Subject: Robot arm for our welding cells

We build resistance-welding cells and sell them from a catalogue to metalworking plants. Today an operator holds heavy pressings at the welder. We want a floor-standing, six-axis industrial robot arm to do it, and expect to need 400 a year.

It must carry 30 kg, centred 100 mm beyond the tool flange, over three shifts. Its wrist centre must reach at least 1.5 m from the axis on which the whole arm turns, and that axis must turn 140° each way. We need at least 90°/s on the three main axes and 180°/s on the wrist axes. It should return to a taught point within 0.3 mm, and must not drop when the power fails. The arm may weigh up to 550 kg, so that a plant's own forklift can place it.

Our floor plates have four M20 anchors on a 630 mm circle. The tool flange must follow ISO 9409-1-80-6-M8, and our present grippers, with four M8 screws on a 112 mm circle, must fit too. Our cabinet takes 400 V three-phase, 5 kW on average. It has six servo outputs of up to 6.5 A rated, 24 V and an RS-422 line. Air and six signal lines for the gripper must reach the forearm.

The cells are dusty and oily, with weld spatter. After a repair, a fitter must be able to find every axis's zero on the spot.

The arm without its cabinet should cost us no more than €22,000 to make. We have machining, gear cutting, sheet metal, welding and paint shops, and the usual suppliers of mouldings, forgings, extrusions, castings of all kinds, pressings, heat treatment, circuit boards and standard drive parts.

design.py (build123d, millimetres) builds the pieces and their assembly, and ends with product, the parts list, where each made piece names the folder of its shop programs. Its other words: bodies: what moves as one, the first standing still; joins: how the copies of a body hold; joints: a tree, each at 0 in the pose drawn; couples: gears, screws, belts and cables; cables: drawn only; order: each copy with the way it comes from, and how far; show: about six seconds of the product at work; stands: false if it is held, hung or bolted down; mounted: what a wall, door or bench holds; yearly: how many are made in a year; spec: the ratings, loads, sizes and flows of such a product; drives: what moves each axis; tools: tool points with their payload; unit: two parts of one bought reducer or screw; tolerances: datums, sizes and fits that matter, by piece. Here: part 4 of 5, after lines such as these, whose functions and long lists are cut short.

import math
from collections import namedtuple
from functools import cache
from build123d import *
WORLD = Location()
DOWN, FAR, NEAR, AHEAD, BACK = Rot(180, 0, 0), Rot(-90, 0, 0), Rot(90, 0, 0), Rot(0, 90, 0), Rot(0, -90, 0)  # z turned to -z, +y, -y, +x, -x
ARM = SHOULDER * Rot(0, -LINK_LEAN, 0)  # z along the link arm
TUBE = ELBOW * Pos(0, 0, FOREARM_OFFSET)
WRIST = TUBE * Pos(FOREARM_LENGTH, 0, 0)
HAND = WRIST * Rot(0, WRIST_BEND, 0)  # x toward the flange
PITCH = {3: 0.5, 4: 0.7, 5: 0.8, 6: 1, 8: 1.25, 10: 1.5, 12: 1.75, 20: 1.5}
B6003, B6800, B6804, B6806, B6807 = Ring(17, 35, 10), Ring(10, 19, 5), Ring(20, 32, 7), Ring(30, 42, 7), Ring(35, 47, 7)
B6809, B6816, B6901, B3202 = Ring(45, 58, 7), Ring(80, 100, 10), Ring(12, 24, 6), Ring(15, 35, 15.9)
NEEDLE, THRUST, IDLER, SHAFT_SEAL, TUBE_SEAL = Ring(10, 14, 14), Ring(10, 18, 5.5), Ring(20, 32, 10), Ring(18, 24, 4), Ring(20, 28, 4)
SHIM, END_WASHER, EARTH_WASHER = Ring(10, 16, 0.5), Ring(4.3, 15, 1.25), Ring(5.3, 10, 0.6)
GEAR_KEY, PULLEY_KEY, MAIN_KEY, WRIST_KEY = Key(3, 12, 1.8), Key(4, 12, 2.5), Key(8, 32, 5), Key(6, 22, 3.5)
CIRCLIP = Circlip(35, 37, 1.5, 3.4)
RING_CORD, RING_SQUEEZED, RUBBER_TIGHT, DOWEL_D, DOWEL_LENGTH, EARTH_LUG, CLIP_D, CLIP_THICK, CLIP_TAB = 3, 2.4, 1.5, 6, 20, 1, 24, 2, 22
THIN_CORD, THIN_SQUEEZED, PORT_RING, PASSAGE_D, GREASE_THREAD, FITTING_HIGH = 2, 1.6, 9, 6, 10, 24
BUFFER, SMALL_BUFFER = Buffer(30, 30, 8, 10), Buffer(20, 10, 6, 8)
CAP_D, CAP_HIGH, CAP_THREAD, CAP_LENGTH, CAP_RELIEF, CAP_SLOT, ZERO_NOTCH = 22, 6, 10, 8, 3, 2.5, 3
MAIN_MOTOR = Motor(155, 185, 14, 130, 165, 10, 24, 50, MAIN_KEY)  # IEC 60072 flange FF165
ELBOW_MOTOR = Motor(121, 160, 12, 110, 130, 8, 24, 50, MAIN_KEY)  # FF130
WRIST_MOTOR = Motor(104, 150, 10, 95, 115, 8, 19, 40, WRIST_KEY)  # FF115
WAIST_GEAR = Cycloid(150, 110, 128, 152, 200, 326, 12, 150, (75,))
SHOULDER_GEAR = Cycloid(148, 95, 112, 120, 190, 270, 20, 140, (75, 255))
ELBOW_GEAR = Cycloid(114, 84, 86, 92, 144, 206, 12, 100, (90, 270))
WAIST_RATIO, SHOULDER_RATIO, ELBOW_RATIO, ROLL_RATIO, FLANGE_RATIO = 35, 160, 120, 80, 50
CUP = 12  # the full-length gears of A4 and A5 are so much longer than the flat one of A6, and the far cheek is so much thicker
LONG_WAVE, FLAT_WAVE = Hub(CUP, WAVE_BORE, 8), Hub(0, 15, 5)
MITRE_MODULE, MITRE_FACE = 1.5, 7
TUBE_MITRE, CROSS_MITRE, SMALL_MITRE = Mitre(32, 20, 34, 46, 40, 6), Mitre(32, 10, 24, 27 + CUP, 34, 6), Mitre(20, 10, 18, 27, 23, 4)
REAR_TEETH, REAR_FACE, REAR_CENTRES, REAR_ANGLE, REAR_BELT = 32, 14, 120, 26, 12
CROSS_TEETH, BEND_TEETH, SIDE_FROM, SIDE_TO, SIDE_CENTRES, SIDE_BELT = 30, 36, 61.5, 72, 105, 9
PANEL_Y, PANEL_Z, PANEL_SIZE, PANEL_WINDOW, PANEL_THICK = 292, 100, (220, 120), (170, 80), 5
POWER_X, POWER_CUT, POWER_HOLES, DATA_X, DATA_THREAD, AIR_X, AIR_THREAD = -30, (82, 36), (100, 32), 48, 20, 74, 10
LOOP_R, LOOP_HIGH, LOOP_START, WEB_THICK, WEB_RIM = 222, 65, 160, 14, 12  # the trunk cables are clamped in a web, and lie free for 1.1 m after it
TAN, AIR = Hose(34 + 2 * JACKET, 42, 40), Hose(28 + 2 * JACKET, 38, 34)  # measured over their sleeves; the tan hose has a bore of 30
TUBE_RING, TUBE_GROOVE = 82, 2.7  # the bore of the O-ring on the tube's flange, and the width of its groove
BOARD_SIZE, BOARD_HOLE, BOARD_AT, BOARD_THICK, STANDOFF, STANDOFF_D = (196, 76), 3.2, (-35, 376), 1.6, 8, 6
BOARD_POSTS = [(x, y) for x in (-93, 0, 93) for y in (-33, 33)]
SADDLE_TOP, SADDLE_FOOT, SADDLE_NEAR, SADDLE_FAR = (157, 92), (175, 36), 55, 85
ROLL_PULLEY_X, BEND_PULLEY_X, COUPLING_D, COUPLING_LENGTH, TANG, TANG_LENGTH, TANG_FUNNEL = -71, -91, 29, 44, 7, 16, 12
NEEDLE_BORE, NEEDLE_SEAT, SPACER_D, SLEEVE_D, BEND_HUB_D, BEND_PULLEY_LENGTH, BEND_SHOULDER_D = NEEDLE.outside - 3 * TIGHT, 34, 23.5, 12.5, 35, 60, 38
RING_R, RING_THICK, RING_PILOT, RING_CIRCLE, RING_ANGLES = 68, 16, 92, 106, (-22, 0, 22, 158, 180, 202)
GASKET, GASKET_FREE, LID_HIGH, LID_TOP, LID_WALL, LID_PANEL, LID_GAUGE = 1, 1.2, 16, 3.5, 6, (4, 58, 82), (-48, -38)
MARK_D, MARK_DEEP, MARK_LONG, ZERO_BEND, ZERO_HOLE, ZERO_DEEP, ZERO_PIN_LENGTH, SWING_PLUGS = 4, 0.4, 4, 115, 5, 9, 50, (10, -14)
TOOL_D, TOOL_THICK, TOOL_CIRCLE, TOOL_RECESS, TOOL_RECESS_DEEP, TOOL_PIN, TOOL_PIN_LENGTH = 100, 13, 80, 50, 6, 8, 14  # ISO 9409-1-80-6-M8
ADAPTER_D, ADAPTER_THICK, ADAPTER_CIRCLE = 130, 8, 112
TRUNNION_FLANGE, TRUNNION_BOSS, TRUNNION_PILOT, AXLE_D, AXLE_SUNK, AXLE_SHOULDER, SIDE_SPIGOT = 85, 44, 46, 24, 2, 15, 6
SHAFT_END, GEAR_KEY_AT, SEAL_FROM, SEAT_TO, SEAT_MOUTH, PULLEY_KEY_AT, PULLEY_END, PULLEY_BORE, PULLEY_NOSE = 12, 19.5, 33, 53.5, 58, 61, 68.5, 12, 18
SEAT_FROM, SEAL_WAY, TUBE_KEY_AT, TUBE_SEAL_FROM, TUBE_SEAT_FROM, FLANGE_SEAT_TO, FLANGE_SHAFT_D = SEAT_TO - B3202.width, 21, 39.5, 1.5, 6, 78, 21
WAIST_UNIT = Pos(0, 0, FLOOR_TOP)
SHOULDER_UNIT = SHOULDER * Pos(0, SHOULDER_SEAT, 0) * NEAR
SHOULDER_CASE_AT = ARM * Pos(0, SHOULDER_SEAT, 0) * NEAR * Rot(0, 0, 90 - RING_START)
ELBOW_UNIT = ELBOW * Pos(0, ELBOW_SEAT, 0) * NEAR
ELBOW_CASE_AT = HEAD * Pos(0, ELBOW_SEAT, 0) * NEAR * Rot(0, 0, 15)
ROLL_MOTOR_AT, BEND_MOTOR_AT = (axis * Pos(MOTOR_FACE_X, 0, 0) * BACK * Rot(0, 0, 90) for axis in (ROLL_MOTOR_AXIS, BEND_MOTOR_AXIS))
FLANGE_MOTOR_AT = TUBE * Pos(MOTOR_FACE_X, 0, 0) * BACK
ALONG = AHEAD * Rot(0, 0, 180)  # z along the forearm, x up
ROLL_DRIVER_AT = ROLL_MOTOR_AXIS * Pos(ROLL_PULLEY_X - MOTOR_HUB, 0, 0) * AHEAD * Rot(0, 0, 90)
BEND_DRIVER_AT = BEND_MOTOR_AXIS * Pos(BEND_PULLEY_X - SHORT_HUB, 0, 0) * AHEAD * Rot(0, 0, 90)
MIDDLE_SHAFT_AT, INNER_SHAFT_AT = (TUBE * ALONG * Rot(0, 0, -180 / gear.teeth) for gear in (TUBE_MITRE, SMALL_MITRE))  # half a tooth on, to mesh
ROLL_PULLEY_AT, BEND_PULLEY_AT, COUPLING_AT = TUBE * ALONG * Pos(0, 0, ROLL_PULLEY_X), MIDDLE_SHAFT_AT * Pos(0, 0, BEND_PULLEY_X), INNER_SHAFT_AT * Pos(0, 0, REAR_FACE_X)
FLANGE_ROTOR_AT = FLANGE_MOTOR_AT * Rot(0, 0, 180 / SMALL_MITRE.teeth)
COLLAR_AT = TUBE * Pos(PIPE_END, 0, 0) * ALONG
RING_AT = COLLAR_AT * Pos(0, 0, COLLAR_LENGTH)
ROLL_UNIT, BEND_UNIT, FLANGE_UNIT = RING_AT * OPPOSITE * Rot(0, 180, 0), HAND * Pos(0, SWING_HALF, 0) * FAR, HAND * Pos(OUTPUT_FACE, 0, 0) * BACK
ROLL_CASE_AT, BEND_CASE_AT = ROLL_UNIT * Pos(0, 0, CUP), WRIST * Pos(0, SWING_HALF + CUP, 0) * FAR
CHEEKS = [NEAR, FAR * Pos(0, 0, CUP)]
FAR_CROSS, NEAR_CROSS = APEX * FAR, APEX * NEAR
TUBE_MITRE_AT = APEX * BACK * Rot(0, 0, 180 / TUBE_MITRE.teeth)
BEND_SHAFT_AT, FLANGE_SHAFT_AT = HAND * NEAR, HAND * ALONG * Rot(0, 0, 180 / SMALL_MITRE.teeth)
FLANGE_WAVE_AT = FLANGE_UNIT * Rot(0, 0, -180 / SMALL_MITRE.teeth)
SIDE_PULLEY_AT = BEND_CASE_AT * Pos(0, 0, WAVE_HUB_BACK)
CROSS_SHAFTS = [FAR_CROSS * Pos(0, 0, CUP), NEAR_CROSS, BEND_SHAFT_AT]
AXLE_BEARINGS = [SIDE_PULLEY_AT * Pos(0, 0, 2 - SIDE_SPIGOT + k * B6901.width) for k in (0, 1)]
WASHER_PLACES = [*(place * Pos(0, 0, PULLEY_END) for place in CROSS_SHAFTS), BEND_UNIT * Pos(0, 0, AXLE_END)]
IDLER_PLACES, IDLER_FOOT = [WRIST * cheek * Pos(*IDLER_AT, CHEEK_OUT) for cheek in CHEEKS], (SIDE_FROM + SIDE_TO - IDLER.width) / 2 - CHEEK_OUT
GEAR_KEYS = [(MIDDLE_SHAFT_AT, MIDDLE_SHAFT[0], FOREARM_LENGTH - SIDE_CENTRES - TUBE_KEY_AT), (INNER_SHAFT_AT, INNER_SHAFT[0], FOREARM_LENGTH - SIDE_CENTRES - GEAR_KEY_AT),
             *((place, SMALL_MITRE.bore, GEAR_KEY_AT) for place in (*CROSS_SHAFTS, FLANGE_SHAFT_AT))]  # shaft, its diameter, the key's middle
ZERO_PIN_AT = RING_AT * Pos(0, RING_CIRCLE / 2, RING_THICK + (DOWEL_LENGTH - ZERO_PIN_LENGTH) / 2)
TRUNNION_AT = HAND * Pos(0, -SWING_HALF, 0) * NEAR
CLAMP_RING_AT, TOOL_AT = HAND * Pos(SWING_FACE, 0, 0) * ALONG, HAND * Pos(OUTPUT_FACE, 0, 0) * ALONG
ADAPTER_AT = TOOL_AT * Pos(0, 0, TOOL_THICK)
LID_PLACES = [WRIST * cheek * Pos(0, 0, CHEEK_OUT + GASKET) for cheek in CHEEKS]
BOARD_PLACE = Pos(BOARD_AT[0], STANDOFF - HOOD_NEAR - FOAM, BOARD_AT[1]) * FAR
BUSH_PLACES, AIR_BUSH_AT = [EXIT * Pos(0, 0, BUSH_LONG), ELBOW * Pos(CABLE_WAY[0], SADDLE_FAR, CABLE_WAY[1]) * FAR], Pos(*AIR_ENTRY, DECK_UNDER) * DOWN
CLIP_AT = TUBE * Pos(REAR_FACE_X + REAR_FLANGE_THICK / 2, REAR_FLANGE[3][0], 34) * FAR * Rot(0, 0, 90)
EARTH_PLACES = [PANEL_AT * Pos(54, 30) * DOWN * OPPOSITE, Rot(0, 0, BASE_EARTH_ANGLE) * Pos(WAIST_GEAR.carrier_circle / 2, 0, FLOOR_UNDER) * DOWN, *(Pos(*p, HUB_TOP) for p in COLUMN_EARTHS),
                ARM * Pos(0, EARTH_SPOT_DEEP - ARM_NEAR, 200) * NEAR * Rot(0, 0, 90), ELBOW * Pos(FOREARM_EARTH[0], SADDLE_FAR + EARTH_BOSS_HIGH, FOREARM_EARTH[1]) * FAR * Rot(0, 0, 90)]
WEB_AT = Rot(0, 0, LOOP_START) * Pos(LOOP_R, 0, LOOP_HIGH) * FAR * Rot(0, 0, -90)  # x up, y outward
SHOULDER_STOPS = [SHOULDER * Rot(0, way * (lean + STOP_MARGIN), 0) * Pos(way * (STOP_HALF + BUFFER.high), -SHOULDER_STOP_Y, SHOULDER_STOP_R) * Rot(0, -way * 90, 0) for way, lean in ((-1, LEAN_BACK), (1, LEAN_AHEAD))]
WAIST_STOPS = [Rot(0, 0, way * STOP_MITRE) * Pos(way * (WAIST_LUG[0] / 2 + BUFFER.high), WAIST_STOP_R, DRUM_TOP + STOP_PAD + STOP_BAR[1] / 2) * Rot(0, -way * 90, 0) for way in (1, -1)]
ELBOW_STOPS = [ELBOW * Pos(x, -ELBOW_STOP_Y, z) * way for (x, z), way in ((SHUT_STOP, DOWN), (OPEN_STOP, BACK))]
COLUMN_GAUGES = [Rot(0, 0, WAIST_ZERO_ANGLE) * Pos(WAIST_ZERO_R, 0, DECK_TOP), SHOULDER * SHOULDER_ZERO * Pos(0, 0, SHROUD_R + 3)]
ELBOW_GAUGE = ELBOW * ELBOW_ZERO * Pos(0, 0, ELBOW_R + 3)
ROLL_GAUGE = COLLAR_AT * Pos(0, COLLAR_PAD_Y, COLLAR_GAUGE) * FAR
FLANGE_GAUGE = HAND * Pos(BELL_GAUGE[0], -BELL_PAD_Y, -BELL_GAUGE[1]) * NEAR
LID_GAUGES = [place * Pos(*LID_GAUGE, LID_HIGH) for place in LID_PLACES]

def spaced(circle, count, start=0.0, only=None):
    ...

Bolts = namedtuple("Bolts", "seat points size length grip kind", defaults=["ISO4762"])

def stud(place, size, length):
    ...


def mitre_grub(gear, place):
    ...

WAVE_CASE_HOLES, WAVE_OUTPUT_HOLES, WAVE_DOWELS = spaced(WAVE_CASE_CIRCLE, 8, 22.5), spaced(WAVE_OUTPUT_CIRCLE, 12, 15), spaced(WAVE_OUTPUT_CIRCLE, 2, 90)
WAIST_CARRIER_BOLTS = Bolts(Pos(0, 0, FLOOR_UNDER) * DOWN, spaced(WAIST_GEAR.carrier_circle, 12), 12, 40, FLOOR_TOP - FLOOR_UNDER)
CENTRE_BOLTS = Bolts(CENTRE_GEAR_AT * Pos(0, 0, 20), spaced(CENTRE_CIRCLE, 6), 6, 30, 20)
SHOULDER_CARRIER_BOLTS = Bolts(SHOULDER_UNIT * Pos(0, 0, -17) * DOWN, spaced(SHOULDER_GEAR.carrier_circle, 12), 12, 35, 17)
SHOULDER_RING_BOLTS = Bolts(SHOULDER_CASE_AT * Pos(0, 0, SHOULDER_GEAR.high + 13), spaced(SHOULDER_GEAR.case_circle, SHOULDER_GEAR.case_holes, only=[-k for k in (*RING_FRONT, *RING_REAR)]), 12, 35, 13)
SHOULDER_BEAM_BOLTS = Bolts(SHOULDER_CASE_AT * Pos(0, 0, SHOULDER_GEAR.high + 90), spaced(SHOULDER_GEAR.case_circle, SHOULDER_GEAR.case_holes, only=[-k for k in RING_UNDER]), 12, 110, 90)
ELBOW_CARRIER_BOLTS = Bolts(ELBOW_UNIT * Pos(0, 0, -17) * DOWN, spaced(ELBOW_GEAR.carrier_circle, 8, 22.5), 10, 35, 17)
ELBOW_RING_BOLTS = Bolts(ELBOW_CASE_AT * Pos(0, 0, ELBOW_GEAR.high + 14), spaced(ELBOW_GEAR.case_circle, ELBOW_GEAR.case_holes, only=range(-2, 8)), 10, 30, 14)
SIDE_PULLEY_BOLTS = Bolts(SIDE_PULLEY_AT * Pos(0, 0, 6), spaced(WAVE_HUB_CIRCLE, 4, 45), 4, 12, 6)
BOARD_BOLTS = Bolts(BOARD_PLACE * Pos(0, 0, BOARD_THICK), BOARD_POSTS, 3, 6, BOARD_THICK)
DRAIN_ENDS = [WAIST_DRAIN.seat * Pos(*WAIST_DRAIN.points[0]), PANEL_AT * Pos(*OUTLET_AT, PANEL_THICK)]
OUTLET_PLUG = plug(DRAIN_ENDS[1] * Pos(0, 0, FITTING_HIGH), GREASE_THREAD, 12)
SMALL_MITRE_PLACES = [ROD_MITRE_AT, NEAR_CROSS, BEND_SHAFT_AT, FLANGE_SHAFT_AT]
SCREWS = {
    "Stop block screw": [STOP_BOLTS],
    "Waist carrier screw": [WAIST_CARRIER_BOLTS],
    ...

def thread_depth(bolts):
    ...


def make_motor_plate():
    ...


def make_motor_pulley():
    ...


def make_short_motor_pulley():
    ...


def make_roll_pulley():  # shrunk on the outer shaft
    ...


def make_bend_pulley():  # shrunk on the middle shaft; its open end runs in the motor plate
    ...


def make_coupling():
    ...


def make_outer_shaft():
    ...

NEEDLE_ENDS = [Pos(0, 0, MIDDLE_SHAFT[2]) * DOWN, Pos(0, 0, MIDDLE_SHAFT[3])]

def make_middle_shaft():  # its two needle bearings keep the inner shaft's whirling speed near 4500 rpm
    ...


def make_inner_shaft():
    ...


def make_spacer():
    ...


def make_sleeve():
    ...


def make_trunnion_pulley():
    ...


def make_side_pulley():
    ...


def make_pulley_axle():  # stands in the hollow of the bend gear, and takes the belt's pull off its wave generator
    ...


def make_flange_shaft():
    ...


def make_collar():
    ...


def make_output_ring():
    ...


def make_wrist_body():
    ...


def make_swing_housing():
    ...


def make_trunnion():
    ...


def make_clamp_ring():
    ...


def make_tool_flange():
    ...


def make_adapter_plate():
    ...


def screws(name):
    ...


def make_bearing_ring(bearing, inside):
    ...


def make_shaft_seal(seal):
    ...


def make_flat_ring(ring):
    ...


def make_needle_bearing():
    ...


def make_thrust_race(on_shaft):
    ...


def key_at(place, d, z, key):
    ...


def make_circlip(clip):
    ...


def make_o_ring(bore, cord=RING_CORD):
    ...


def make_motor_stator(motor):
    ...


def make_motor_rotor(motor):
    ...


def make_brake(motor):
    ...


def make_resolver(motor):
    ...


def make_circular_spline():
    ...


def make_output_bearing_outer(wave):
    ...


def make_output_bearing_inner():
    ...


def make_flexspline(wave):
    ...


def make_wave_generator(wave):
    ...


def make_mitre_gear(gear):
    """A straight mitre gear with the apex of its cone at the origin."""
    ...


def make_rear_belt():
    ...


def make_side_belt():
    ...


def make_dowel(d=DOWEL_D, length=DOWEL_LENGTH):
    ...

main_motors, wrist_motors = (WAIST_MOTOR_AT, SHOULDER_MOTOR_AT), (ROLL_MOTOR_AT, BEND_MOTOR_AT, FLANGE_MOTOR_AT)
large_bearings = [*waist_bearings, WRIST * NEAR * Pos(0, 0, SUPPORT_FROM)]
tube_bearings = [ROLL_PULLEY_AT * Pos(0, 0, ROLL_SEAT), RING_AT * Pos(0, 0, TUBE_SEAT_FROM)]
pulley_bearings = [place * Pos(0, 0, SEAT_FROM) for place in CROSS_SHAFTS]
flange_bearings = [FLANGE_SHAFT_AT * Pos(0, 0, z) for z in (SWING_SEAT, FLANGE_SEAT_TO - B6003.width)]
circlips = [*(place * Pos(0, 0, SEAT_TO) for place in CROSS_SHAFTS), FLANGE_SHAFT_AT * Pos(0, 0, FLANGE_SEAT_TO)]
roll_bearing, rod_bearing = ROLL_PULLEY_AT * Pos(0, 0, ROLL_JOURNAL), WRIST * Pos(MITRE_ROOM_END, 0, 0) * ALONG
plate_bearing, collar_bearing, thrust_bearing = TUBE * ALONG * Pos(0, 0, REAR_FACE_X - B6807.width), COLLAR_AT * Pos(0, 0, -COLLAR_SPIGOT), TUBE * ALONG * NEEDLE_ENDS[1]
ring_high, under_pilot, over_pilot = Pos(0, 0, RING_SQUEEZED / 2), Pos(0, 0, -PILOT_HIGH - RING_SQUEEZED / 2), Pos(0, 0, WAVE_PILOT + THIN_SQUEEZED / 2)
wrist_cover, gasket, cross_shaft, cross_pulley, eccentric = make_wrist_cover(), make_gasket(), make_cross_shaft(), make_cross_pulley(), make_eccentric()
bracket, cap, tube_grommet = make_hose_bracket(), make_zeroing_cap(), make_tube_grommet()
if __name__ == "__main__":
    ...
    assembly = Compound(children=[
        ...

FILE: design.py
        FLANGE_MOTOR_AT * make_motor_plate(),  # Motor plate-1
        *[place * make_motor_stator(WRIST_MOTOR) for place in wrist_motors],  # Wrist motor stator
        *[place * make_motor_rotor(WRIST_MOTOR) for place in (ROLL_MOTOR_AT, BEND_MOTOR_AT, FLANGE_ROTOR_AT)],  # Wrist motor rotor
        *[place * make_brake(WRIST_MOTOR) for place in wrist_motors],  # Wrist motor brake
        *[place * make_resolver(WRIST_MOTOR) for place in wrist_motors],  # Wrist motor resolver
        ROLL_DRIVER_AT * make_motor_pulley(),  # Motor pulley-1
        BEND_DRIVER_AT * make_short_motor_pulley(),  # Short motor pulley-1
        ROLL_PULLEY_AT * make_roll_pulley(),  # Roll pulley-1
        BEND_PULLEY_AT * make_bend_pulley(),  # Bend pulley-1
        COUPLING_AT * make_coupling(),  # Coupling-1
        *[TUBE * Pos(x + REAR_FACE / 2, 0, 0) * AHEAD * Rot(0, 0, 90 + a) * make_rear_belt() for x, a in ((ROLL_PULLEY_X, -REAR_ANGLE), (BEND_PULLEY_X, REAR_ANGLE))],  # Rear belt
        TUBE * ALONG * make_outer_shaft(),  # Outer shaft-1
        MIDDLE_SHAFT_AT * make_middle_shaft(),  # Middle shaft-1
        INNER_SHAFT_AT * make_inner_shaft(),  # Inner shaft-1
        *[MIDDLE_SHAFT_AT * end * Pos(0, 0, -NEEDLE_SEAT) * make_needle_bearing() for end in NEEDLE_ENDS],  # Needle bearing
        TUBE * ALONG * make_spacer(),  # Spacer-1
        thrust_bearing * make_thrust_race(False),  # Thrust washer-1
        thrust_bearing * make_thrust_race(True),  # Thrust race-1
        TUBE * ALONG * make_sleeve(),  # Sleeve-1
        COLLAR_AT * make_collar(),  # Collar-1
        *[place * make_circular_spline() for place in (ROLL_CASE_AT, BEND_CASE_AT)],  # Circular spline
        *[place * Pos(0, 0, -CUP) * make_output_bearing_outer(LONG_WAVE) for place in (ROLL_CASE_AT, BEND_CASE_AT)],  # Output bearing outer
        *[place * make_output_bearing_inner() for place in (ROLL_UNIT, BEND_UNIT)],  # Output bearing inner
        *[place * make_flexspline(LONG_WAVE) for place in (ROLL_UNIT, BEND_UNIT)],  # Flexspline
        *[place * make_wave_generator(LONG_WAVE) for place in (ROLL_CASE_AT, BEND_CASE_AT)],  # Wave generator
        RING_AT * make_output_ring(),  # Output ring-1
        RING_AT * Pos(0, 0, TUBE_SEAL_FROM + TUBE_SEAL.width) * DOWN * make_shaft_seal(TUBE_SEAL),  # Ring seal-1
        RING_AT * Pos(0, 0, RING_THICK) * over_pilot * make_o_ring(RING_PILOT - 2 * THIN_CORD, THIN_CORD),  # Root O-ring-1
        ZERO_PIN_AT * make_dowel(length=ZERO_PIN_LENGTH),  # Zero pin-1
        WRIST * make_wrist_body(),  # Wrist body-1
        *[place * Pos(0, 0, -(GASKET + GASKET_FREE) / 2) * gasket for place in LID_PLACES],  # Gasket
        *[place * wrist_cover for place in LID_PLACES],  # Wrist cover
        TUBE_MITRE_AT * make_mitre_gear(TUBE_MITRE),  # Tube mitre gear-1
        FAR_CROSS * make_mitre_gear(CROSS_MITRE),  # Cross mitre gear-1
        *[place * make_mitre_gear(SMALL_MITRE) for place in SMALL_MITRE_PLACES],  # Small mitre gear
        *[key_at(*shaft, GEAR_KEY) for shaft in GEAR_KEYS],  # Gear key
        *[place * Pos(0, 0, SMALL_MITRE.back) * make_flat_ring(SHIM) for place in (*CROSS_SHAFTS, FLANGE_SHAFT_AT)],  # Shim
        *[place * cross_shaft for place in CROSS_SHAFTS],  # Cross shaft
        *[place * Pos(0, 0, SEAL_FROM) * make_shaft_seal(SHAFT_SEAL) for place in CROSS_SHAFTS],  # Shaft seal
        *[place * make_circlip(CIRCLIP) for place in circlips],  # Circlip
        *[key_at(place, PULLEY_BORE, PULLEY_KEY_AT, PULLEY_KEY) for place in CROSS_SHAFTS],  # Pulley key
        *[place * cross_pulley for place in CROSS_SHAFTS[:2]],  # Cross pulley
        BEND_SHAFT_AT * make_trunnion_pulley(),  # Trunnion pulley-1
        SIDE_PULLEY_AT * make_side_pulley(),  # Side pulley-1
        BEND_UNIT * make_pulley_axle(),  # Pulley axle-1
        *[place * make_flat_ring(END_WASHER) for place in WASHER_PLACES],  # End washer
        *[WRIST * cheek * Pos(0, 0, (SIDE_FROM + SIDE_TO) / 2) * make_side_belt() for cheek in CHEEKS[::-1]],  # Side belt
        *[place * eccentric for place in IDLER_PLACES],  # Eccentric
        *[place * Pos(0, 0, IDLER_FOOT) * make_bearing_ring(IDLER, True) for place in IDLER_PLACES],  # Idler inner ring
        *[place * Pos(0, 0, IDLER_FOOT) * make_bearing_ring(IDLER, False) for place in IDLER_PLACES],  # Idler outer ring
        HAND * make_swing_housing(),  # Swing housing-1
        TRUNNION_AT * make_trunnion(),  # Trunnion-1
        TRUNNION_AT * over_pilot * make_o_ring(TRUNNION_PILOT - 2 * THIN_CORD, THIN_CORD),  # Trunnion O-ring-1
        FLANGE_SHAFT_AT * make_flange_shaft(),  # Flange shaft-1
        FLANGE_UNIT * make_circular_spline(),  # Flange circular spline-1
        FLANGE_UNIT * make_output_bearing_outer(FLAT_WAVE),  # Flange bearing outer-1
        FLANGE_UNIT * make_output_bearing_inner(),  # Flange bearing inner-1
        FLANGE_UNIT * make_flexspline(FLAT_WAVE),  # Flange flexspline-1
        FLANGE_WAVE_AT * make_wave_generator(FLAT_WAVE),  # Flange wave generator-1
        CLAMP_RING_AT * make_clamp_ring(),  # Clamp ring-1
        TOOL_AT * make_tool_flange(),  # Tool flange-1
        ADAPTER_AT * make_adapter_plate(),  # Adapter plate-1
        ADAPTER_AT * Pos(TOOL_CIRCLE / 2, 0, ADAPTER_THICK - TOOL_PIN_LENGTH / 2) * make_dowel(TOOL_PIN, TOOL_PIN_LENGTH),  # Tool dowel-1
        *[place * cap for place in (*COLUMN_GAUGES, ELBOW_GAUGE, ROLL_GAUGE, *LID_GAUGES, FLANGE_GAUGE)],  # Zeroing cap
        *[place * make_bearing_ring(B6816, True) for place in large_bearings],  # 6816 inner ring
        *[place * make_bearing_ring(B6816, False) for place in large_bearings],  # 6816 outer ring
        roll_bearing * make_bearing_ring(B6809, True),  # 6809 inner ring-1
        roll_bearing * make_bearing_ring(B6809, False),  # 6809 outer ring-1
        *[place * make_bearing_ring(B6804, True) for place in tube_bearings],  # 6804 inner ring
        *[place * make_bearing_ring(B6804, False) for place in tube_bearings],  # 6804 outer ring
        rod_bearing * make_bearing_ring(B6800, True),  # 6800 inner ring-1
        rod_bearing * make_bearing_ring(B6800, False),  # 6800 outer ring-1
        collar_bearing * make_bearing_ring(B6806, True),  # 6806 inner ring-1
        collar_bearing * make_bearing_ring(B6806, False),  # 6806 outer ring-1
        plate_bearing * make_bearing_ring(B6807, True),  # 6807 inner ring-1
        plate_bearing * make_bearing_ring(B6807, False),  # 6807 outer ring-1
        *[place * make_bearing_ring(B6901, True) for place in AXLE_BEARINGS],  # 6901 inner ring
        *[place * make_bearing_ring(B6901, False) for place in AXLE_BEARINGS],  # 6901 outer ring
        *[place * make_bearing_ring(B3202, True) for place in pulley_bearings],  # 3202 inner ring
        *[place * make_bearing_ring(B3202, False) for place in pulley_bearings],  # 3202 outer ring
        *[place * make_bearing_ring(B6003, True) for place in flange_bearings],  # 6003 inner ring
        *[place * make_bearing_ring(B6003, False) for place in flange_bearings],  # 6003 outer ring
        *screws("Stop block screw"),  # Stop block screw
        *screws("Waist carrier screw"),  # Waist carrier screw
        *screws("Waist case screw"),  # Waist case screw
        *screws("Tube screw"),  # Tube screw
        *screws("Centre gear screw"),  # Centre gear screw
        *screws("Main motor screw"),  # Main motor screw
        *screws("Shoulder carrier screw"),  # Shoulder carrier screw
        *screws("Shoulder ring screw"),  # Shoulder ring screw
        *screws("Shoulder beam screw"),  # Shoulder beam screw
        *screws("Elbow carrier screw"),  # Elbow carrier screw
        *screws("Elbow ring screw"),  # Elbow ring screw
        *screws("Elbow motor screw"),  # Elbow motor screw
        *screws("Wrist motor screw"),  # Wrist motor screw
        *screws("Motor plate screw"),  # Motor plate screw
        *screws("Collar screw"),  # Collar screw
        *screws("Roll case screw"),  # Roll case screw
        *screws("Roll output screw"),  # Roll output screw
        *screws("Wrist body screw"),  # Wrist body screw
        *screws("Bend case screw"),  # Bend case screw
        *screws("Bend output screw"),  # Bend output screw
        *screws("Side pulley screw"),  # Side pulley screw
        *screws("Axle screw"),  # Axle screw
        *screws("End screw"),  # End screw
        *screws("Idler screw"),  # Idler screw
        *screws("Wrist plug"),  # Wrist plug
        *screws("Pad screw"),  # Pad screw
        *screws("Clamp ring screw"),  # Clamp ring screw
        *screws("Tool flange screw"),  # Tool flange screw
        *screws("Adapter screw"),  # Adapter screw
        *screws("Wrist cover screw"),  # Wrist cover screw
        *screws("Small cover screw"),  # Small cover screw
        *screws("Hood screw"),  # Hood screw
        *screws("Board screw"),  # Board screw
        *screws("Socket plate screw"),  # Socket plate screw
        *screws("Socket screw"),  # Socket screw
        *screws("Cable cover screw"),  # Cable cover screw
        *screws("Bracket screw"),  # Bracket screw
        *screws("Duct screw"),  # Duct screw
        *screws("Clip screw"),  # Clip screw
        *screws("Earth screw"),  # Earth screw
        *screws("Grease plug"),  # Grease plug
        *screws("Clamp screw"),  # Clamp screw
        *screws("Clamp cap screw"),  # Clamp cap screw
        *screws("Rod set screw"),  # Rod set screw
        *screws("Pinion set screw"),  # Pinion set screw
        *screws("Pulley set screw"),  # Pulley set screw
        *screws("Coupling set screw"),  # Coupling set screw
        *screws("Mitre set screw"),  # Mitre set screw
        *screws("Small mitre set screw"),  # Small mitre set screw
    ])


# ---- Product ----
ORANGE, BLACK = "#e8590c paint", "#1b1b1b paint"
IRON, DUCTILE, CAST_ALLOY, ALLOY = "cast iron", "ductile iron", "aluminium A356", "aluminium 6061-T6"
STEEL, GEAR_STEEL, SHEET_STEEL = "steel C45", "case-hardening steel 16MnCr5", "steel DC01"
PAINTED_SCREWS = ("Shoulder ring screw", "Elbow ring screw", "Hood screw", "Cable cover screw", "Wrist motor screw", "Motor plate screw", "Clamp ring screw", "Wrist body screw", "Duct screw", "Pad screw")
BRIGHT_SCREWS = ("Adapter screw", "Wrist cover screw", "Small cover screw", "Clamp screw", "Clamp cap screw", "Board screw", "Socket screw", "Clip screw", "Earth screw")


def spot(place, x=0, y=0, z=0):
    return [round(v, 3) for v in (place * Pos(x, y, z)).position]


def way(place, x=0, y=0, z=1):
    return [round(v, 5) for v in ((place * Pos(x, y, z)).position - place.position).normalized()]


def made(name, material, finish, threads=()):
    return {name: {"folder": name.lower().replace(" ", "_"), "material": material, "finish": finish, **({"threads": threads} if threads else {})}}


def unit(bought, grams, finish="steel", threads=None):
    """The parts of one bought unit, by name, with their masses."""
    return {name: {"bought": bought, "finish": finish, "material": "steel", "grams": g, **({"threads": threads[name]} if name in (threads or {}) else {})} for name, g in grams.items()}


def tapped(bolts, place, deep=0):
    at = place.inverse() * bolts.seat * Pos(0, 0, -bolts.grip)
    return [{"male": False, "d": bolts.size, "pitch": PITCH[bolts.size], "from": spot(at, *p), "to": spot(at, *p, -(deep or thread_depth(bolts)))} for p in bolts.points]


def shank(d, length):
    return [{"male": True, "d": d, "pitch": PITCH[d], "from": [0, 0, 0], "to": [0, 0, -length]}]


def cap_threads(places, place):
    return [thread for at in places for thread in tapped(stud(at, CAP_THREAD, CAP_LENGTH), place, 10)]


def one(*names):
    return [f"{name}-1" for name in names]


def some(name, *numbers):
    return [f"{name}-{n}" for n in numbers]


def screw_set(name, k=0):
    first = sum(len(bolts.points) for bolts in SCREWS[name][:k])
    return some(name, *range(first + 1, first + len(SCREWS[name][k].points) + 1))


def screw_sets(*names):
    return [copy for name in names for k in range(len(SCREWS[name])) for copy in screw_set(name, k)]


def motor_case(name, n):
    return [f"{name} motor {part}-{n}" for part in ("stator", "brake", "resolver")]


def motor(name, n):
    return [*motor_case(name, n), f"{name} motor rotor-{n}"]


def reducer(name):
    return one(*(f"{name} {part}" for part in ("reducer carrier", "reducer case", "reducer input", "bearing inner", "bearing outer", "lip seal")))


def wave_gear(n):
    return [f"{part}-{n}" for part in ("Circular spline", "Output bearing outer", "Output bearing inner", "Flexspline", "Wave generator")]


def rings(number, n):
    return [f"{number} inner ring-{n}", f"{number} outer ring-{n}"]


def shaft_set(n):
    return [*(f"{part}-{n}" for part in ("Cross shaft", "Shim", "Pulley key", "End washer", "End screw")), f"Gear key-{n + 2}", f"3202 inner ring-{n}"]


def cross_seating(n):
    return [f"Shaft seal-{n}", f"Circlip-{n}", f"3202 outer ring-{n}"]


def earthed(n):
    return [f"Earth {part}-{n}" for part in ("washer", "lug", "screw")]


def put(copies, place, travel):
    """Copies that come in against the z of that place."""
    return {"put": [copies] if isinstance(copies, str) else copies, "from": way(place), "travel": travel}


def fasten(name, k=0, travel=0):
    return put(screw_set(name, k), SCREWS[name][k].seat, travel or SCREWS[name][k].length + 10)


def group(name, first, *steps):
    return {"group": name, "steps": [{"put": [first] if isinstance(first, str) else first}, *steps]}


def fit_cross_shaft(n):
    """Its seal, then the shaft with bearing and keys, then the circlip."""
    place, name = CROSS_SHAFTS[n - 1], f"cross shaft {n}"
    return [put(f"Shaft seal-{n}", place, 35),
            group(name, f"Cross shaft-{n}", put(rings(3202, n), place, 35), put(f"Shim-{n}", place * DOWN, 20),
                  put([f"Gear key-{n + 2}", f"Pulley key-{n}"], place * AHEAD, 6)),
            put(f"@{name}", place, 55), put(f"Circlip-{n}", place, 20)]


def slide_on(gear, place):
    """In at the root of the wrist body, and outward onto its shaft."""
    inward = Vector(way(place)) * (SHAFT_END - SMALL_MITRE.back - 0.5)
    return {"put": [gear], "path": [[round(v, 3) for v in move] for move in (inward, Vector(way(TUBE, -1, 0, 0)) * 80)]}


def fit_pulley(pulley, n):
    place = WASHER_PLACES[n - 1]
    return [put(pulley, place, 25), put(f"End washer-{n}", place, 10), fasten("End screw", n - 1)]


def fit_earth(n, travel=15):
    return [put(copy, EARTH_PLACES[n - 1], travel) for copy in earthed(n)]


def hinge(name, on, moves, place, **more):
    return {"name": name, "type": "hinge", "on": on, "moves": moves, "at": spot(place), "axis": way(place), **more}


def cable(d, finish, *runs):
    """A cable along runs of (body, frame, points). A point may give the cable's heading there; else that follows from its neighbours."""
    points = [(body, Vector(spot(frame, *p[:3])), p[3:] and way(frame, *p[3])) for body, frame, run in runs for p in run]
    ahead = lambda k: (points[min(k + 1, len(points) - 1)][1] - points[max(k - 1, 0)][1]).normalized()
    return {"d": d, "finish": finish, "through": [[body, [round(v, 1) for v in p], [round(v, 3) for v in heading or ahead(k)]] for k, (body, p, heading) in enumerate(points)]}


PIECES = {
    **made("Base", IRON, BLACK),
    **made("Stop block", "mild steel S235", BLACK),
    **made("Socket plate", "mild steel S235", BLACK),
    **made("Column", DUCTILE, ORANGE, cap_threads(COLUMN_GAUGES, WORLD)),
    **made("Cable tube", STEEL, "steel"),
    **made("Centre gear", GEAR_STEEL, "steel"),
    **made("Pinion", GEAR_STEEL, "steel"),
    **made("Hood plate", SHEET_STEEL, ORANGE),
    **made("Hood gasket", "foam", "black rubber"),
    **made("Cable grommet", "rubber NBR", "black rubber"),
    **made("Tube grommet", "rubber NBR", "black rubber"),
    **made("Resolver board", "FR4", "green plastic"),
    **made("Link arm", DUCTILE, ORANGE),
    **made("Cable cover", SHEET_STEEL, ORANGE),
    **made("Cover side", SHEET_STEEL, ORANGE),
    **made("Hose bracket", SHEET_STEEL, ORANGE),
    **made("Forearm", CAST_ALLOY, ORANGE, cap_threads([ELBOW_GAUGE], TUBE)),
    **made("Elbow duct", SHEET_STEEL, ORANGE),
    **made("Hose clamp", ALLOY, "aluminium"),
    **made("Clamp cap", ALLOY, "aluminium"),
    **made("Guide rod", "stainless steel 304", "stainless steel"),
    **made("Motor plate", ALLOY, ORANGE),
    **made("Motor pulley", STEEL, "steel"),
    **made("Short motor pulley", STEEL, "steel"),
    **made("Roll pulley", STEEL, "steel"),
    **made("Bend pulley", STEEL, "steel"),
    **made("Coupling", STEEL, "steel"),
    **made("Outer shaft", STEEL, "steel"),
    **made("Middle shaft", STEEL, "steel"),
    **made("Inner shaft", "hardened shaft steel", "steel"),
    **made("Spacer", STEEL, "steel"),
    **made("Sleeve", STEEL, "steel"),
    **made("Collar", CAST_ALLOY, ORANGE, cap_threads([ROLL_GAUGE], COLLAR_AT)),
    **made("Output ring", ALLOY, ORANGE),
    **made("Wrist body", CAST_ALLOY, ORANGE),
    **made("Gasket", "rubber NBR", "black rubber"),
    **made("Wrist cover", CAST_ALLOY, ORANGE, cap_threads(LID_GAUGES[:1], LID_PLACES[0])),
    **made("Cross shaft", STEEL, "steel"),
    **made("Side pulley", STEEL, "steel"),
    **made("Cross pulley", STEEL, "steel"),
    **made("Trunnion pulley", STEEL, "steel"),
    **made("Pulley axle", STEEL, "steel"),
    **made("Eccentric", STEEL, "steel"),
    **made("Swing housing", CAST_ALLOY, ORANGE, cap_threads([FLANGE_GAUGE], HAND)),
    **made("Trunnion", ALLOY, "aluminium"),
    **made("Flange shaft", STEEL, "steel"),
    **made("Clamp ring", ALLOY, ORANGE),
    **made("Tool flange", STEEL, ORANGE),
    **made("Adapter plate", ALLOY, "aluminium"),
    **made("Zeroing cap", "free-cutting steel 11SMnPb30", ORANGE, shank(CAP_THREAD, CAP_LENGTH)),
    **unit("AC servomotor 155 mm, 400 V 3.1 kW 10 Nm 3000 rpm 6.5 A, keyed shaft, with 24 V 22 Nm brake, resolver and PTC thermal protector",
           {"Main motor stator": 9500, "Main motor rotor": 3000, "Main motor brake": 1300, "Main motor resolver": 200}, ORANGE),
    **unit("AC servomotor 121 mm, 400 V 2.2 kW 7 Nm 3000 rpm 4.5 A, keyed shaft, with 24 V 12 Nm brake, resolver and PTC thermal protector",
           {"Elbow motor stator": 5200, "Elbow motor rotor": 1700, "Elbow motor brake": 900, "Elbow motor resolver": 200}, ORANGE),
    **unit("AC servomotor 104 mm, 400 V 1.1 kW 3 Nm 3600 rpm 2.4 A, keyed shaft, slotted flange, with 24 V 5.5 Nm brake, resolver and PTC thermal protector",
           {"Wrist motor stator": 2900, "Wrist motor rotor": 950, "Wrist motor brake": 500, "Wrist motor resolver": 150}, ORANGE),
    **unit(f"hollow cycloidal reducer {WAIST_RATIO}:1, 1960 Nm, with crossed-roller bearing and lip seals",
           {"Waist reducer carrier": 27000, "Waist reducer case": 20000, "Waist reducer input": 2300, "Waist bearing inner": 1100, "Waist bearing outer": 1900, "Waist lip seal": 120, "Tube lip seal": 40},
           threads={"Waist reducer carrier": tapped(WAIST_CARRIER_BOLTS, WAIST_UNIT), "Waist reducer input": tapped(CENTRE_BOLTS, WAIST_UNIT, 14)}),
    **unit(f"cycloidal reducer {SHOULDER_RATIO}:1, 1570 Nm, with crossed-roller bearing, lip seal and zeroing notch",
           {"Shoulder reducer carrier": 14000, "Shoulder reducer case": 12000, "Shoulder reducer input": 700, "Shoulder bearing inner": 1000, "Shoulder bearing outer": 1700, "Shoulder lip seal": 100}, "blackened steel",
           {"Shoulder reducer carrier": tapped(SHOULDER_CARRIER_BOLTS, SHOULDER_UNIT), "Shoulder reducer case": tapped(SHOULDER_RING_BOLTS, SHOULDER_CASE_AT) + tapped(SHOULDER_BEAM_BOLTS, SHOULDER_CASE_AT)}),
    **unit(f"cycloidal reducer {ELBOW_RATIO}:1, 780 Nm, with crossed-roller bearing, lip seal and zeroing notch",
           {"Elbow reducer carrier": 6500, "Elbow reducer case": 5000, "Elbow reducer input": 550, "Elbow bearing inner": 700, "Elbow bearing outer": 1200, "Elbow lip seal": 80}, "blackened steel",
           {"Elbow reducer carrier": tapped(ELBOW_CARRIER_BOLTS, ELBOW_UNIT), "Elbow reducer case": tapped(ELBOW_RING_BOLTS, ELBOW_CASE_AT)}),
    # The wrist's gears are built in: a component set and its bearing, housed by the collar and the swing housing
    **unit(f"hollow high-torque strain wave reducer size 32, {ROLL_RATIO}:1, 217 Nm mean and 395 Nm repeated peak, greased and sealed, with crossed-roller bearing",
           {"Circular spline": 440, "Output bearing outer": 400, "Output bearing inner": 340, "Flexspline": 70, "Wave generator": 380},
           threads={"Output bearing inner": tapped(Bolts(DOWN, WAVE_OUTPUT_HOLES, 5, 0, 0), WORLD, 11), "Wave generator": tapped(SIDE_PULLEY_BOLTS, BEND_CASE_AT, 8)}),
    **unit(f"flat strain wave reducer size 32, {FLANGE_RATIO}:1, 98 Nm mean and 196 Nm repeated peak, greased, with sealed crossed-roller bearing",
           {"Flange circular spline": 440, "Flange bearing outer": 260, "Flange bearing inner": 340, "Flange flexspline": 50, "Flange wave generator": 380},
           threads={"Flange bearing inner": tapped(Bolts(DOWN, WAVE_OUTPUT_HOLES, 5, 0, 0), WORLD, 11)}),
    **{name: {"bought": f"hardened mitre gear m{MITRE_MODULE} z{gear.teeth}, bore {gear.bore} with keyway", "finish": "steel", "material": "steel", "threads": tapped(mitre_grub(gear, WORLD), WORLD, gear.screw)}
       for name, gear in (("Tube mitre gear", TUBE_MITRE), ("Cross mitre gear", CROSS_MITRE), ("Small mitre gear", SMALL_MITRE))},
    **{f"{number} {ring} ring": {"bought": f"BEARING {number}"} for number in (6003, 6800, 6804, 6901) for ring in ("inner", "outer")},  # all sealed
    **unit("sealed ball bearing 6816, 80 x 100 x 10", {"6816 inner ring": 65, "6816 outer ring": 85}),
    **unit("sealed ball bearing 6809, 45 x 58 x 7", {"6809 inner ring": 17, "6809 outer ring": 23}),
    **unit("sealed ball bearing 6807, 35 x 47 x 7", {"6807 inner ring": 12, "6807 outer ring": 17}),
    **unit("sealed ball bearing 6806, 30 x 42 x 7", {"6806 inner ring": 11, "6806 outer ring": 15}),
    **unit("sealed double-row angular contact ball bearing 3202-2RS, 15 x 35 x 15.9", {"3202 inner ring": 24, "3202 outer ring": 42}),
    **unit("thrust ball bearing F10-18M, 10 x 18 x 5.5", {"Thrust washer": 2, "Thrust race": 3}),
    **unit("belt idler, a sealed double-row ball bearing 3804-2RS, 20 x 32 x 10", {"Idler inner ring": 9, "Idler outer ring": 14}),
    "Needle bearing": {"bought": "sealed needle bearing HK1014-2RS, 10 x 14 x 14", "finish": "steel", "material": "steel", "grams": 5},
    **{name: {"bought": f"radial lip seal {s.bore} x {s.outside} x {s.width}", "finish": "black rubber", "material": "rubber FKM", "grams": 2} for name, s in (("Shaft seal", SHAFT_SEAL), ("Ring seal", TUBE_SEAL))},
    **{name: {"bought": f"parallel key DIN 6885 A {k.wide} x {k.wide} x {k.long}", "finish": "steel", "material": "steel"} for name, k in (("Gear key", GEAR_KEY), ("Pulley key", PULLEY_KEY))},
    "Circlip": {"bought": f"circlip DIN 472 {CIRCLIP.bore} x {CIRCLIP.thick}", "finish": "blackened steel", "material": "spring steel", "flexible": True},
    **{name: {"bought": f"{kind} {r.bore} x {r.outside} x {r.width}", "finish": "steel", "material": "steel"} for name, kind, r in (("Shim", "shim ring DIN 988", SHIM), ("End washer", "wide washer", END_WASHER), ("Earth washer", "toothed washer DIN 6797 A", EARTH_WASHER))},
    **{f"{name} O-ring": {"bought": f"ORING {d - 2 * THIN_CORD}x{THIN_CORD}"} for name, d in (("Root", RING_PILOT), ("Trunnion", TRUNNION_PILOT), ("Port", PORT_RING + 2 * THIN_CORD), ("Tube", TUBE_RING + 2 * THIN_CORD))},
    **{f"{name} O-ring": {"bought": f"ORING {gear.seal}x{RING_CORD}"} for name, gear in (("Waist", WAIST_GEAR), ("Shoulder", SHOULDER_GEAR), ("Elbow", ELBOW_GEAR))},
    **{f"{name} O-ring": {"bought": f"ORING {d - 2 * RING_CORD}x{RING_CORD}"} for name, d in (("Case", 2 * WAIST_GEAR.spigot), ("Main motor", MAIN_MOTOR.pilot), ("Elbow motor", ELBOW_MOTOR.pilot))},
    **{name: {"bought": f"hardened dowel pin {d} m6 x {length}", "finish": "steel", "material": "steel"}
       for name, d, length in (("Dowel", DOWEL_D, DOWEL_LENGTH), ("Zero pin", DOWEL_D, ZERO_PIN_LENGTH), ("Tool dowel", TOOL_PIN, TOOL_PIN_LENGTH))},

    "Diamond pin": {"bought": f"hardened diamond locating pin {DOWEL_D} m6 x {DOWEL_LENGTH}, relieved over half its length", "finish": "steel", "material": "steel"},
    "Earth lug": {"bought": "ring terminal M5 for an earth lead of 10 mm2", "finish": "tin", "material": "copper", "grams": 3},
    "Cable clip": {"bought": f"rubber-lined cable clamp {CLIP_D} x 12", "finish": "zinc steel", "material": "steel", "grams": 12},
    "Rear belt": {"bought": f"toothed belt HTD 400-5M-{REAR_BELT}", "finish": "black rubber", "material": "rubber CR", "grams": 20},
    "Side belt": {"bought": f"high-power toothed belt HTD 385-5M-{SIDE_BELT}, 300 N working pull", "finish": "black rubber", "material": "rubber CR", "grams": 14},
    **{name: {"bought": f"rubber buffer {b.d} x {b.high} with M{b.stud} stud", "finish": "black rubber", "material": "rubber NR", "grams": grams, "threads": shank(b.stud, b.length)}
       for name, b, grams in (("Buffer", BUFFER, 38), ("Small buffer", SMALL_BUFFER, 10))},
    **{name: {"bought": f"rubber cable gland {hose.gland} x {hose.d}", "finish": "black rubber", "material": "rubber NBR", "grams": 9} for name, hose in (("Hose gland", TAN), ("Small hose gland", AIR))},
    **{name: {"bought": f"rubber grommet {hose.grommet} x {hose.d}", "finish": "black rubber", "material": "rubber NBR", "grams": 4} for name, hose in (("Hose grommet", TAN), ("Small hose grommet", AIR))},
    "Standoff": {"bought": f"weld stud {STANDOFF_D} x {STANDOFF}, tapped M{BOARD_BOLTS.size}", "finish": "steel", "material": "mild steel", "grams": 1.5,
                 "threads": tapped(BOARD_BOLTS._replace(points=[(0, 0)]), BOARD_PLACE * Pos(0, 0, -STANDOFF))},
    "Power socket": {"bought": "keyed motor socket with housing, 36 poles and earth, 500 V 16 A", "finish": "grey paint", "material": "aluminium", "grams": 260},
    "Data socket": {"bought": "keyed data socket M20, 12 poles, 60 V 4 A", "finish": "nickel", "material": "brass", "grams": 60, "threads": shank(DATA_THREAD, 12)},
    "Air coupling": {"bought": "bulkhead air coupling M10, 10 bar", "finish": "brass", "material": "brass", "grams": 25, "threads": shank(AIR_THREAD, 12)},
    "Drain fitting": {"bought": "straight grease fitting M10 for a tube of 8", "finish": "brass", "material": "brass", "grams": 25, "threads": shank(GREASE_THREAD, 12) + tapped(OUTLET_PLUG, DRAIN_ENDS[1], 14)},
    **{name: {"bought": f"{b.kind} M{b.size}x{b.length}", "finish": ORANGE if name in PAINTED_SCREWS else "zinc steel" if name in BRIGHT_SCREWS else "blackened steel"} for name, (b, *_) in SCREWS.items()},
}

STANDOFFS = some("Standoff", *range(1, len(BOARD_POSTS) + 1))
BODIES = {
    "base": one("Base"),
    "column": [*one("Column", "Cable tube", "Waist reducer case", "Waist bearing outer", "Waist lip seal", "Hood plate", "Resolver board", "Cable grommet", "Shoulder reducer carrier", "Shoulder bearing inner", "Shoulder O-ring"),
               *one("Tube grommet", "Tube O-ring", "Case O-ring", "Hood gasket", "Hose gland", "Small hose gland"), *some("Grease plug", 1, 2, 3, 4), *some("Port O-ring", 2, 3), *some("Main motor O-ring", 1, 2), *earthed(3), *earthed(4),
               *motor_case("Main", 1), *motor_case("Main", 2), *STANDOFFS, *some("6816 inner ring", 1, 2), *some("Buffer", 3, 4), *some("Zeroing cap", 1, 2),
               *screw_sets("Waist case screw", "Tube screw", "Main motor screw", "Shoulder carrier screw", "Hood screw", "Board screw")],
    "centre gear": [*one("Centre gear", "Waist reducer input"), *some("6816 outer ring", 1, 2), *screw_sets("Centre gear screw")],
    "waist rotor": one("Main motor rotor", "Pinion", "Pinion set screw"),
    "shoulder rotor": ["Main motor rotor-2", "Shoulder reducer input-1"],
    "link arm": [*one("Link arm", "Cable cover", "Cover side", "Shoulder reducer case", "Shoulder bearing outer", "Shoulder lip seal", "Elbow reducer case", "Elbow bearing outer", "Elbow lip seal"), *some("Hose bracket", 1, 2), *some("Hose grommet", 1, 2),
                 *some("Small hose grommet", 1, 2), *earthed(5), *screw_sets("Shoulder ring screw", "Shoulder beam screw", "Elbow ring screw", "Cable cover screw", "Bracket screw")],
    "forearm": [*one("Forearm", "Elbow reducer carrier", "Elbow bearing inner", "Elbow O-ring", "Elbow duct", "Hose clamp", "Clamp cap", "Guide rod", "Motor plate", "Collar", "Circular spline", "Output bearing outer", "6809 outer ring"),
                *one("Elbow motor O-ring", "Cable clip", "Clip screw", "Pad screw", "6806 outer ring", "6807 outer ring"), *some("Dowel", 1, 2), *earthed(6), *some("Grease plug", 5, 6), *some("Port O-ring", 4, 5),
                *motor_case("Elbow", 1), *(copy for n in (1, 2, 3) for copy in motor_case("Wrist", n)), *some("Small buffer", 1, 2), "Hose gland-2", *some("Zeroing cap", 3, 4), *some("Rear belt", 1, 2),
                *screw_sets("Elbow carrier screw", "Elbow motor screw", "Wrist motor screw", "Motor plate screw", "Collar screw", "Roll case screw", "Duct screw", "Clamp screw", "Clamp cap screw", "Rod set screw")],
    "elbow rotor": one("Elbow motor rotor", "Elbow reducer input"),
    "roll rotor": one("Wrist motor rotor", "Motor pulley", "Pulley set screw"),
    "bend rotor": ["Wrist motor rotor-2", "Short motor pulley-1", "Pulley set screw-2"],
    "outer shaft": one("Outer shaft", "Roll pulley", "Wave generator", "6809 inner ring", "6806 inner ring", "6804 outer ring"),
    "wrist": [*one("Output ring", "Wrist body", "Output bearing inner", "Flexspline", "6800 outer ring", "Ring seal", "Root O-ring", "Zero pin"), "6804 outer ring-2", "Circular spline-2", "Output bearing outer-2", "6816 outer ring-3",
              *cross_seating(1), *cross_seating(2), *(copy for name in ("Gasket", "Wrist cover", "Side belt", "Eccentric", "Idler inner ring", "Wrist plug") for copy in some(name, 1, 2)), *some("Zeroing cap", 5, 6), "Diamond pin-1",
              *screw_sets("Roll output screw", "Wrist body screw", "Bend case screw", "Wrist cover screw", "Small cover screw", "Idler screw")],
    "middle shaft": [*one("Middle shaft", "Bend pulley", "Spacer", "Tube mitre gear", "Gear key", "Mitre set screw", "Thrust washer", "6807 inner ring"), *some("Needle bearing", 1, 2), *some("6804 inner ring", 1, 2)],
    "inner shaft": [*one("Inner shaft", "Coupling", "Coupling set screw", "Thrust race", "Sleeve", "Small mitre gear", "Small mitre set screw", "6800 inner ring"), "Gear key-2", "Wrist motor rotor-3"],
    "far cross shaft": [*shaft_set(1), *one("Cross pulley", "Cross mitre gear"), "Mitre set screw-2"],
    "near cross shaft": [*shaft_set(2), "Cross pulley-2", "Small mitre gear-2", "Small mitre set screw-2"],
    "near idler": ["Idler outer ring-1"],
    "far idler": ["Idler outer ring-2"],
    "side pulley": ["Side pulley-1", "Wave generator-2", *some("6901 outer ring", 1, 2), *screw_sets("Side pulley screw")],
    "swing housing": [*one("Swing housing", "Trunnion", "Trunnion O-ring", "Pulley axle", "Flange circular spline", "Flange bearing outer", "Clamp ring"), "Output bearing inner-2", "Flexspline-2", "6816 inner ring-3",
                      "Zeroing cap-7", "Circlip-4", "End washer-4", "End screw-4", *cross_seating(3), *some("6901 inner ring", 1, 2), *some("6003 outer ring", 1, 2), "Diamond pin-2", *some("Wrist plug", 3, 4, 5),
                      *screw_sets("Bend output screw", "Clamp ring screw", "Axle screw")],
    "bend shaft": [*shaft_set(3), "Trunnion pulley-1", "Small mitre gear-3", "Small mitre set screw-3"],
    "flange shaft": [*one("Flange shaft", "Flange wave generator"), "Small mitre gear-4", "Small mitre set screw-4", "Gear key-6", "Shim-4", *some("6003 inner ring", 1, 2)],
    "flange": [*one("Tool flange", "Adapter plate", "Tool dowel", "Flange bearing inner", "Flange flexspline"), *screw_sets("Tool flange screw", "Adapter screw")],
}

# Bearing, its copies, the shaft that is tight in it and the housing that is tight round it; None is a sliding fit
SEATS = [(6816, (1, 2), None, "Centre gear-1"), (6816, (3,), "Trunnion-1", None), (6809, (1,), "Roll pulley-1", "Forearm-1"), (6806, (1,), None, "Collar-1"), (6807, (1,), "Bend pulley-1", None),
         (6804, (1,), "Middle shaft-1", None), (6804, (2,), "Middle shaft-1", "Output ring-1"), (6800, (1,), None, "Wrist body-1"), (3202, (1,), "Cross shaft-1", "Wrist body-1"),
         (3202, (2,), "Cross shaft-2", "Wrist body-1"), (3202, (3,), "Cross shaft-3", "Trunnion-1"), (6901, (1, 2), None, "Side pulley-1"), (6003, (1, 2), "Flange shaft-1", "Swing housing-1"),
         ("Idler", (1,), "Eccentric-1", None), ("Idler", (2,), "Eccentric-2", None)]
# What else is pressed into or onto a piece
PRESSED = {"Forearm-1": [*some("Dowel", 1, 2), "Hose gland-2"], "Output ring-1": ["Diamond pin-1", *one("Zero pin", "Ring seal")], "Swing housing-1": ["Diamond pin-2"], "Adapter plate-1": one("Tool dowel"),
           "Outer shaft-1": one("Roll pulley"), "Middle shaft-1": ["Bend pulley-1", *some("Needle bearing", 1, 2)], "Wrist body-1": some("Shaft seal", 1, 2), "Trunnion-1": ["Shaft seal-3"],
           "Column-1": one("Cable grommet", "Hose gland", "Small hose gland"), "Cable tube-1": one("Tube grommet"), "Base-1": ["Tube grommet-2"]}
AXIAL, FROM_REAR, WRIST_NEAR, WRIST_FAR, OUTWARD = TUBE * AHEAD, TUBE * BACK, WRIST * NEAR, WRIST * FAR, HAND * AHEAD

ORDER = [
    {"put": one("Base")}, put("Tube grommet-2", WEB_AT, 20), put("Drain fitting-1", DOWN, 20), *fit_earth(2),
    group("stop block", "Stop block-1", *(put(f"Buffer-{n}", place, 15) for n, place in enumerate(WAIST_STOPS, 1))),
    put("@stop block", WORLD, 50), fasten("Stop block screw"),
    group("centre gear", "Centre gear-1", put(rings(6816, 1), WORLD, 30), put(rings(6816, 2), WORLD, 20)),
    group("waist gear", [*reducer("Waist"), "Tube lip seal-1"], put(one("Waist O-ring", "Port O-ring"), DOWN, 10), put("@centre gear", WORLD, 30), fasten("Centre gear screw")),
    group("cable tube", "Cable tube-1", put("Tube O-ring-1", WORLD, 20)),
    group("column", "Column-1", put("@cable tube", DOWN, 90), fasten("Tube screw", 0, 190), put("Case O-ring-1", DOWN, 160), put("@waist gear", DOWN, 180), fasten("Waist case screw")),
    put("@column", WORLD, 160), fasten("Waist carrier screw"),
    group("waist motor", motor("Main", 1), put("Pinion-1", DOWN, 60), fasten("Pinion set screw")),
    put("Main motor O-ring-1", WORLD, 20), put("@waist motor", WORLD, 80), fasten("Main motor screw"), fasten("Grease plug"), fasten("Grease plug", 1),
    group("shoulder gear", reducer("Shoulder"), put(["Shoulder O-ring-1", *some("Port O-ring", 2, 3)], FAR, 10)),
    put("@shoulder gear", NEAR, 130), fasten("Shoulder carrier screw"), fasten("Grease plug", 2), put("Main motor O-ring-2", FAR, 20), put(motor("Main", 2), FAR, 70), fasten("Main motor screw", 1),
    *(put(f"Buffer-{n}", place, 20) for n, place in enumerate(SHOULDER_STOPS, 3)),
    put("Link arm-1", NEAR, 60), fasten("Shoulder ring screw"), fasten("Shoulder beam screw"),
    group("elbow gear", reducer("Elbow"), put(["Elbow O-ring-1", *some("Port O-ring", 4, 5)], FAR, 10)),
    group("forearm", "Forearm-1", put("@elbow gear", NEAR, 140), fasten("Elbow carrier screw"), fasten("Grease plug", 3), put("Elbow motor O-ring-1", FAR, 40), put(motor("Elbow", 1), FAR, 80), fasten("Elbow motor screw"),
          put(some("Dowel", 1, 2), FROM_REAR, 20),
          *(put(f"Small buffer-{n}", place, 15) for n, place in enumerate(ELBOW_STOPS, 1))),
    put("@forearm", FAR, 60), fasten("Elbow ring screw"),
    group("outer shaft", "Roll pulley-1", put("Outer shaft-1", AXIAL, 30), put(rings(6809, 1), AXIAL, 620)),
    put("@outer shaft", FROM_REAR, 670),
    group("collar", "Collar-1", put(rings(6806, 1), FROM_REAR, 15), fasten("Pad screw")),
    put("@collar", AXIAL, 140), fasten("Collar screw", 0, 160), put(wave_gear(1), AXIAL, 55), fasten("Roll case screw", 0, 55),
    group("output ring", "Output ring-1", put("Ring seal-1", AXIAL, 25), put(rings(6804, 2), AXIAL, 20), put("Diamond pin-1", FROM_REAR, 15), put("Zero pin-1", FROM_REAR, 30)),
    put("@output ring", AXIAL, 30), fasten("Roll output screw"),
    group("middle shaft", "Middle shaft-1", put("Needle bearing-1", FROM_REAR, 40), put("Needle bearing-2", AXIAL, 40), put(rings(6804, 1), FROM_REAR, 35), put("Bend pulley-1", FROM_REAR, 30), put(rings(6807, 1), FROM_REAR, 15)),
    put("@middle shaft", FROM_REAR, 720), put("Spacer-1", AXIAL, 30), put("Gear key-1", MIDDLE_SHAFT_AT * AHEAD, 3), put("Tube mitre gear-1", AXIAL, 30), fasten("Mitre set screw"),
    # The belts are endless, and are slipped over the pulleys' open ends
    {"put": ["Rear belt-1"], "in_place": "wound"}, {"put": ["Rear belt-2"], "in_place": "wound"},
    put("Motor plate-1", FROM_REAR, 30), fasten("Motor plate screw"),
    group("inner shaft", "Inner shaft-1", put(one("Thrust washer", "Thrust race"), AXIAL, 80), put("Gear key-2", INNER_SHAFT_AT * AHEAD, 6), put("Small mitre gear-1", AXIAL, 80), fasten("Small mitre set screw"), put("Sleeve-1", AXIAL, 60)),
    put("@inner shaft", AXIAL, 690),
    group("roll motor", motor("Wrist", 1), put("Motor pulley-1", AXIAL, 40), fasten("Pulley set screw")),
    group("bend motor", motor("Wrist", 2), put("Short motor pulley-1", AXIAL, 50), fasten("Pulley set screw", 1)),
    group("flange motor", motor("Wrist", 3), put("Coupling-1", AXIAL, 40), fasten("Coupling set screw")),
    *(step for k, name in enumerate(("roll", "bend", "flange")) for step in (put(f"@{name} motor", FROM_REAR, 70), fasten("Wrist motor screw", k))),
    group("wrist body", "Wrist body-1", put(rings(6800, 1), FROM_REAR, 85), *fit_cross_shaft(1), slide_on("Cross mitre gear-1", FAR_CROSS), fasten("Mitre set screw", 1, 60),
          *fit_cross_shaft(2), slide_on("Small mitre gear-2", NEAR_CROSS), fasten("Small mitre set screw", 1, 60), put("Root O-ring-1", FROM_REAR, 10)),
    put("@wrist body", AXIAL, 90), fasten("Wrist body screw"), fasten("Wrist plug"), fasten("Wrist plug", 1),
    group("flange shaft", "Flange shaft-1", put(rings(6003, 2), OUTWARD, 45), put(rings(6003, 1), HAND * BACK, 40), put("Shim-4", HAND * BACK, 20), put("Gear key-6", FLANGE_SHAFT_AT * AHEAD, 6),
          put("Small mitre gear-4", HAND * BACK, 30), fasten("Small mitre set screw", 3)),
    group("swing housing", "Swing housing-1", put("@flange shaft", OUTWARD, 100), put("Circlip-4", OUTWARD, 35), *(fasten("Wrist plug", k) for k in (2, 3, 4))),
    put("@swing housing", OUTWARD, 130), put(["Pulley axle-1", "Diamond pin-2"], WRIST_FAR, 65), fasten("Axle screw", 0, 110), put(wave_gear(2), WRIST_FAR, 60), fasten("Bend case screw"),
    group("trunnion", "Trunnion-1", put(rings(6816, 3), WRIST_FAR, 30), put("Trunnion O-ring-1", WRIST_FAR, 10), *fit_cross_shaft(3), put("Small mitre gear-3", WRIST_FAR, 30), fasten("Small mitre set screw", 2)),
    put("@trunnion", WRIST_NEAR, 60), fasten("Bend output screw"),
    group("side pulley", "Side pulley-1", put(rings(6901, 1), WRIST_FAR, 20), put(rings(6901, 2), WRIST_FAR, 15)),
    *fit_pulley("Cross pulley-1", 1), *fit_pulley("Cross pulley-2", 2), *fit_pulley("Trunnion pulley-1", 3), *fit_pulley("@side pulley", 4), fasten("Side pulley screw"),
    put(one("Flange circular spline", "Flange bearing outer", "Flange bearing inner", "Flange flexspline", "Flange wave generator"), OUTWARD, 35),
    put("Clamp ring-1", OUTWARD, 30), fasten("Clamp ring screw"), put("Tool flange-1", OUTWARD, 20), fasten("Tool flange screw"),
    group("adapter", "Adapter plate-1", put("Tool dowel-1", HAND * BACK, 20)), put("@adapter", OUTWARD, 15), fasten("Adapter screw"),
    {"put": some("Side belt", 1, 2), "in_place": "wound"},  # hooked over the outer rim and slid onto the cross pulley
    *(step for n, place in enumerate(IDLER_PLACES, 1) for step in (group(f"idler {n}", f"Eccentric-{n}", put(rings("Idler", n), place * DOWN, 15)), put(f"@idler {n}", place, 20), fasten("Idler screw", n - 1))),
    *(step for k, place in enumerate(LID_PLACES) for step in (put(f"Gasket-{k + 1}", place, 20), put(f"Wrist cover-{k + 1}", place, 20), fasten("Wrist cover screw", k), fasten("Small cover screw", k))),
    *(put(f"Zeroing cap-{n}", place, 15) for n, place in enumerate((*COLUMN_GAUGES, ELBOW_GAUGE, ROLL_GAUGE, *LID_GAUGES, FLANGE_GAUGE), 1)),
    put(some("Hose bracket", 1, 2), NEAR, 20), fasten("Bracket screw"), fasten("Bracket screw", 1), put([*some("Hose grommet", 1, 2), *some("Small hose grommet", 1, 2)], ARM * DOWN, 15),
    *fit_earth(3, 260), *fit_earth(4, 260), *fit_earth(5), *fit_earth(6),
    put("Cable clip-1", CLIP_AT, 10), fasten("Clip screw"),
    put("Tube grommet-1", WORLD, 40), put("Cable grommet-1", NEAR, 30), *(put(f"Hose gland-{n}", place, 20) for n, place in enumerate(BUSH_PLACES, 1)), put("Small hose gland-1", AIR_BUSH_AT, 20),
    group("cable cover", "Cable cover-1", put("Cover side-1", FAR, 10)), put("@cable cover", NEAR, 230), fasten("Cable cover screw"), fasten("Cable cover screw", 1),
    put("Elbow duct-1", AXIAL, 40), fasten("Duct screw"), fasten("Duct screw", 1),
    put("Hose clamp-1", TUBE, 20), fasten("Clamp screw"), put("Clamp cap-1", NEAR, 20), fasten("Clamp cap screw"), put("Guide rod-1", TUBE, 25), fasten("Rod set screw"),
    group("hood plate", "Hood plate-1", put(STANDOFFS, FAR, 15), put("Resolver board-1", FAR, 10), fasten("Board screw")),
    put("Hood gasket-1", NEAR, 20), put("@hood plate", NEAR, 30), fasten("Hood screw"),
    group("socket plate", "Socket plate-1", put([*one("Power socket", "Data socket", "Air coupling"), "Drain fitting-2"], FAR, 35), fasten("Socket screw"), fasten("Grease plug", 4), *fit_earth(1)),
    put("@socket plate", FAR, 35), fasten("Socket plate screw"),
]


UP, LEFT, RIGHT, AWAY, HITHER = (0, 0, 1), (-1, 0, 0), (1, 0, 0), (0, 1, 0), (0, -1, 0)
SINK, SOCKET_BACK, HOSE_END, TRUNK_BEND = (0, 0, -1), PANEL_Y + PANEL_THICK - 24, SADDLE_FAR + 15, 95
LOOP_CURL = (LOOP_R**2 - TRUNK_BEND**2) / (2 * LOOP_R)
LOOP_END = -math.degrees(math.atan2(LOOP_CURL, TRUNK_BEND))
MOUTH_SPOTS, CLIP_SPOTS = [*spaced(21, 8), (0, 0)], spaced(16, 6)
